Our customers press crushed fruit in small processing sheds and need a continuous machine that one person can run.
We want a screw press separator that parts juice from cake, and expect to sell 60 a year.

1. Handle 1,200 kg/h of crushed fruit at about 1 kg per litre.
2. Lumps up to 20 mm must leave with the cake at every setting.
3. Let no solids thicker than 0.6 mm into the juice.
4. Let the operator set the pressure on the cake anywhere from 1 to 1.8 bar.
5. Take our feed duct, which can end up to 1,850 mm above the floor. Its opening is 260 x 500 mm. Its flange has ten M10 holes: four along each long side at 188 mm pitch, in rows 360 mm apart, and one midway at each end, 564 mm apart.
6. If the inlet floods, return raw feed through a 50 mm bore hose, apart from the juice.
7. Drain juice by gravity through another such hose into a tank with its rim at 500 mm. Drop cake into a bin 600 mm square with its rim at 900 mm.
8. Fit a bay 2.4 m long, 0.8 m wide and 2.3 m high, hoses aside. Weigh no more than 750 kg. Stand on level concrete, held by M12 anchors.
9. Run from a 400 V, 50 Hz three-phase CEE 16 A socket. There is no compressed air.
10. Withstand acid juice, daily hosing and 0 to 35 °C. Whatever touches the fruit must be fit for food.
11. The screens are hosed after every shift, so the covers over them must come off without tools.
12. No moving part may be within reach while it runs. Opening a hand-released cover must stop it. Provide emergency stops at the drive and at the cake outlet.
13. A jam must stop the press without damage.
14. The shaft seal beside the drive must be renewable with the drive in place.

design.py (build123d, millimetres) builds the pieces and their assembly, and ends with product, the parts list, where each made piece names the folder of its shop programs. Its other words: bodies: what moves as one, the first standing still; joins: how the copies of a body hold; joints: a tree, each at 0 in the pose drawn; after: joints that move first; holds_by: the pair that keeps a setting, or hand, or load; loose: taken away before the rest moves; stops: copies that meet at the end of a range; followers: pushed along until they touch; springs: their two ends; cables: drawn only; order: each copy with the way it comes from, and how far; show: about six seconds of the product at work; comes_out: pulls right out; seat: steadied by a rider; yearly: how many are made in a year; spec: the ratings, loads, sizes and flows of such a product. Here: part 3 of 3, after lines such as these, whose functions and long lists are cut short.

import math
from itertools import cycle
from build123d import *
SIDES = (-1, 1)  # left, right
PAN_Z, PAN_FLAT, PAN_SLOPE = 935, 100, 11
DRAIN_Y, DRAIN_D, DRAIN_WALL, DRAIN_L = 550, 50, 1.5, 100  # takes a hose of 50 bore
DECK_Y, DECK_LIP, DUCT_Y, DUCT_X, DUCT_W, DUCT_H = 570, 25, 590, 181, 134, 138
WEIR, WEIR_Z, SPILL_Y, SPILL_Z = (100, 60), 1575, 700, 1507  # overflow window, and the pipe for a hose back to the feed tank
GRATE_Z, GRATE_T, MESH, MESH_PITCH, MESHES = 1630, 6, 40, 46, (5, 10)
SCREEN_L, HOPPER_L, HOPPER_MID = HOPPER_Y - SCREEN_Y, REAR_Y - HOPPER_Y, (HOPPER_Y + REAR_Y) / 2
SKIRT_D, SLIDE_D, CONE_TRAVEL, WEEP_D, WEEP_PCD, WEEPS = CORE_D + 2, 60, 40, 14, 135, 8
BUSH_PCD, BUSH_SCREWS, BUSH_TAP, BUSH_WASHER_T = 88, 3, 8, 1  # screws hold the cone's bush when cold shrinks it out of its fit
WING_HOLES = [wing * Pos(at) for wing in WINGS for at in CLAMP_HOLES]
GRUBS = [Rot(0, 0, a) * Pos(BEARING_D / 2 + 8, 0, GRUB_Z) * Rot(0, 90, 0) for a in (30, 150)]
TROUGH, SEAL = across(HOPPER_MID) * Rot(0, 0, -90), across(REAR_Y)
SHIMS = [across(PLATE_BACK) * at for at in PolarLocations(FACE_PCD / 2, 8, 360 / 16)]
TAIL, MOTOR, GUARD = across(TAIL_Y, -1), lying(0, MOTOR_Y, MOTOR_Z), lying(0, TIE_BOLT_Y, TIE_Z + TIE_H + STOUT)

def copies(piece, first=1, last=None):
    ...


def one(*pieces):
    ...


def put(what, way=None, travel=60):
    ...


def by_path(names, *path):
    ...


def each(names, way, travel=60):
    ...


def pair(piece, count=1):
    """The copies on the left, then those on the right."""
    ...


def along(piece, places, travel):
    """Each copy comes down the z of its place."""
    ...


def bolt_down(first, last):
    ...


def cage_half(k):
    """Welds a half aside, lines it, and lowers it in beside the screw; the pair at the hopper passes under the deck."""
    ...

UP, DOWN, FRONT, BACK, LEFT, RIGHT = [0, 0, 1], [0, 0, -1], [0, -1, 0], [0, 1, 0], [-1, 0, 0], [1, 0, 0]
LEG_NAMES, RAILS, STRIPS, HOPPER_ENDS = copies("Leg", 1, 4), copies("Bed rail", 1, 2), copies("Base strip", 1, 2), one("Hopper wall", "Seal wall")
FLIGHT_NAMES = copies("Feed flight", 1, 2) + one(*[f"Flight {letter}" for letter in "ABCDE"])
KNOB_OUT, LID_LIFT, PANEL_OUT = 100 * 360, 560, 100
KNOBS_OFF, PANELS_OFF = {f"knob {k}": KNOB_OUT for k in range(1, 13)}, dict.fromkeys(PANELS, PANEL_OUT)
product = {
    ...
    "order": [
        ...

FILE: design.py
        put(copies("Long rail", 1, 4)[::2], LEFT), put(copies("Long rail", 1, 4)[1::2], RIGHT), put(copies("Cross rail", 1, 4), FRONT, 100),

        put(RAILS, UP), put(copies("Sleeve", 1, 10), UP, 90),
        put(copies("Tube cap", 1, 2) + copies("Knee", 1, 2), FRONT), put(copies("Tube cap", 3, 4), BACK),
        put(one("Drive plate"), UP), put(copies("Drive foot", 1, 2), BACK), put(copies("Drive gusset", 1, 2), UP, 400), put(one("Stop plate"), LEFT),

        *[{"group": f"side {k}", "steps": [put(copies("Hopper side", k)), put(copies("Hatch stud", 4 * k - 3, 4 * k), way),
                                            put(copies("Ledge", k), UP)]} for k, way in enumerate((LEFT, RIGHT), 1)],
        {"group": "body", "steps": [
            put(one("Hopper wall")), put(STRIPS, DOWN), put(one("Trough"), BACK), put(one("Seal wall"), UP, 550),
            put(copies("Cage bar", 1, 2), FRONT), put(one("Outlet wall"), FRONT), put(["@side 1"], LEFT), put(["@side 2"], RIGHT),
            put(one("Hopper flange"), UP), put(copies("Inner tie", 1, 2), BACK), put(["Post-3", "Post-5"], LEFT), put(["Post-4", "Post-6"], RIGHT),
            put(one("Deck"), FRONT), put(copies("Switch bracket", 1, 2), FRONT), put(one("Duct"), LEFT, 200), put(one("Duct end"), FRONT),
            put(one("Overflow pipe"), LEFT), put(copies("Cage stud", 1, 8), RIGHT),
            put(copies("Pan side", 1, 2), DOWN), put(one("Pan floor"), DOWN, 200), put(one("Drain pipe"), DOWN)]},
        put(["@body"], UP, 700), *bolt_down(5, 10), *by_path(["Gland-1"], [0, -200, 0], [0, 0, 200]), put(["Gland-2"], BACK, 150),
        *pair("Outer tie"), *pair("Tie bolt", 3), put(one("Starter plate"), LEFT),  # the ties are bolted up, then welded where they lie
        put(one("Inlet liner"), UP, 520), put(copies("Liner clamp", 1, 2), UP, 400), *along("Clamp screw", [TROUGH * at for at in WING_HOLES], 20),
        {"group": "screw", "steps": [
            put(one("Core")), put(one("Tail shaft"), FRONT, 100), put(one("Feed tube"), BACK), put(one("Drive shaft"), BACK, 100),
            *each(FLIGHT_NAMES[::-1], BACK, 1500)]},
        put(["@screw"], FRONT, 2000), *by_path(copies("Breaker", 1, 2), [130, 0, 0], [0, 0, 400]),
        put(["Breaker bolt-1"], UP, 130), *by_path(["Breaker bolt-2"], [0, 0, -55], [130, 0, 0], [0, 0, 450]),
        *[step for k in (3, 4, 1, 2) for step in cage_half(k)],
        *[step for s, k in zip(SIDES, (1, 9)) for step in by_path(copies("Cage nut", k, k + 7), [150 * s, 0, 0], [0, 0, 30], [200 * s, 0, 0])],
        {"group": "cone", "steps": [put(one("Cone")), put(one("Cone bush"), BACK, 170), put(copies("Bush washer", 1, BUSH_SCREWS), BACK, 110),
                                    put(copies("Bush screw", 1, BUSH_SCREWS), BACK, 110), put(one("Cone seal"), BACK)]},

        {"group": "seat", "steps": [put(one("Spring seat")), put(["Cone bush-2"], FRONT, 100), put(one("Thrust bearing", "Thrust ring"), FRONT)]},
        *each(["@cone", "Spring-1", "@seat", *copies("Shaft nut", 1, 2)], FRONT, 500),
        {"group": "tail", "steps": [
            put(one("Tail wall")), put(copies("Tail foot", 1, 2) + copies("Post", 1, 2) + one("Spring cover"), BACK),
            put(one("Chute"), DOWN), put(one("Chute apron"), BACK)]},
        put(["@tail"], FRONT, 450), *bolt_down(1, 4), put(one("Bearing housing", "Bearing ring"), FRONT, 80),
        put(copies("Bearing washer", 1, 4), FRONT), put(copies("Bearing bolt", 1, 4), FRONT),
        {"group": "seal", "steps": [put(one("Seal housing")), put(one("O ring"), FRONT), put(one("Grease nipple"), DOWN)]},
        put(copies("Seal stud", 1, 4), BACK), put(["@seal"], BACK, 450),
        put(copies("Seal washer", 1, 4), BACK), put(copies("Seal nut", 1, 4), BACK), *each(one("Packing", "Packing follower"), BACK, 450),
        put(copies("Seal washer", 5, 8), BACK), put(copies("Seal nut", 5, 8), BACK),
        put(one("Drive key"), LEFT, 20), put(one("Gear unit", "Hollow shaft", "Motor", "Eye bolt"), BACK, 250),
        put(one("End washer"), BACK), put(one("End bolt"), BACK, 100), *each(copies("Gear washer", 1, 8) + copies("Gear bolt", 1, 8), FRONT),
        *[put(copies("Gear shim", k), list(at.x_axis.direction), 40) for k, at in enumerate(SHIMS, 1)], put(copies("Dowel", 1, 2), FRONT),
        *along("Set screw", [TAIL * at for at in GRUBS], 20),
        put(one("Starter"), LEFT), put(copies("Starter screw", 1, 4), LEFT, 120), *each(one("Lock washer", "Earth lug", "Earth screw"), LEFT, 120),
        put(one("Emergency stop"), LEFT), put(copies("Stop screw", 1, 2), LEFT, 80),
        *pair("Guard switch"), put(["Switch nut-1"], LEFT), put(["Switch nut-3"], RIGHT),
        *[step for s, k in zip(SIDES, (2, 4)) for step in by_path(copies("Switch nut", k), [-60 * s, 0, 0], [0, -100, 0], [0, 0, 100])],
        {"group": "cap", "steps": [put(one("Cap flange")), *each(one("Cap wall", "Cap end"), FRONT)]},
        put(["@cap"], FRONT, 80), put(copies("Cap screw", 1, 4), FRONT), put(one("Grate"), UP), put(copies("Grate bolt", 1, 4), UP),
        *pair("Gasket"), *pair("Hatch"), *pair("Hatch nut", 4), put(one("Shaft cap"), BACK), put(copies("Shaft cap screw", 1, 4), BACK),
        put(one("Shaft guard"), DOWN, 360), put(copies("Shaft guard screw", 1, 2), DOWN),
        put(one("Guard"), UP), put(copies("Guard screw", 1, 2), UP),
        *[{"group": name, "steps": [put(one(name)), put(copies("Lid stay", 2 * k - 1, 2 * k), DOWN), put(copies("Handle", k), UP),
                                    put(copies("Handle screw", 2 * k - 1, 2 * k), DOWN)]} for k, name in enumerate(("Cake lid", "Screen lid"), 1)],
        *each(["@Cake lid", "@Screen lid"], UP), put(one("Left panel"), LEFT), put(one("Right panel"), RIGHT), *pair("Knob", 6),
    ],
    "show": [
        {"move": KNOBS_OFF, "seconds": 0.5}, {"move": PANELS_OFF, "seconds": 0.6},
        {"move": {"cake lid": LID_LIFT, "screen lid": LID_LIFT}, "seconds": 0.7},
        {"move": {"screw": 270, "cone": CONE_TRAVEL}, "seconds": 2.5, "steady": True},
        {"move": {"screw": 540, "cone": 0}, "seconds": 2.5, "steady": True},
    ],
    "spec": {
        "size": [700, 2050, 2000], "grams": 645000, "volts": 400, "watts": 4000, "ip": 55,
        "loads": [{"joint": "screw", "newton_metres": 2000}, {"in": "Cage shell-1", "bar": 3}],
        "flows": [{"of": "fruit juice", "bar": 0, "in": [0, HOPPER_MID, GRATE_Z - 30], "out": out}  # to the pan's drain, and to the overflow duct
                  for out in ([0, DRAIN_Y, PAN_Z + 30], [-DUCT_X, SPILL_Y, WEIR_Z])],
    },
}
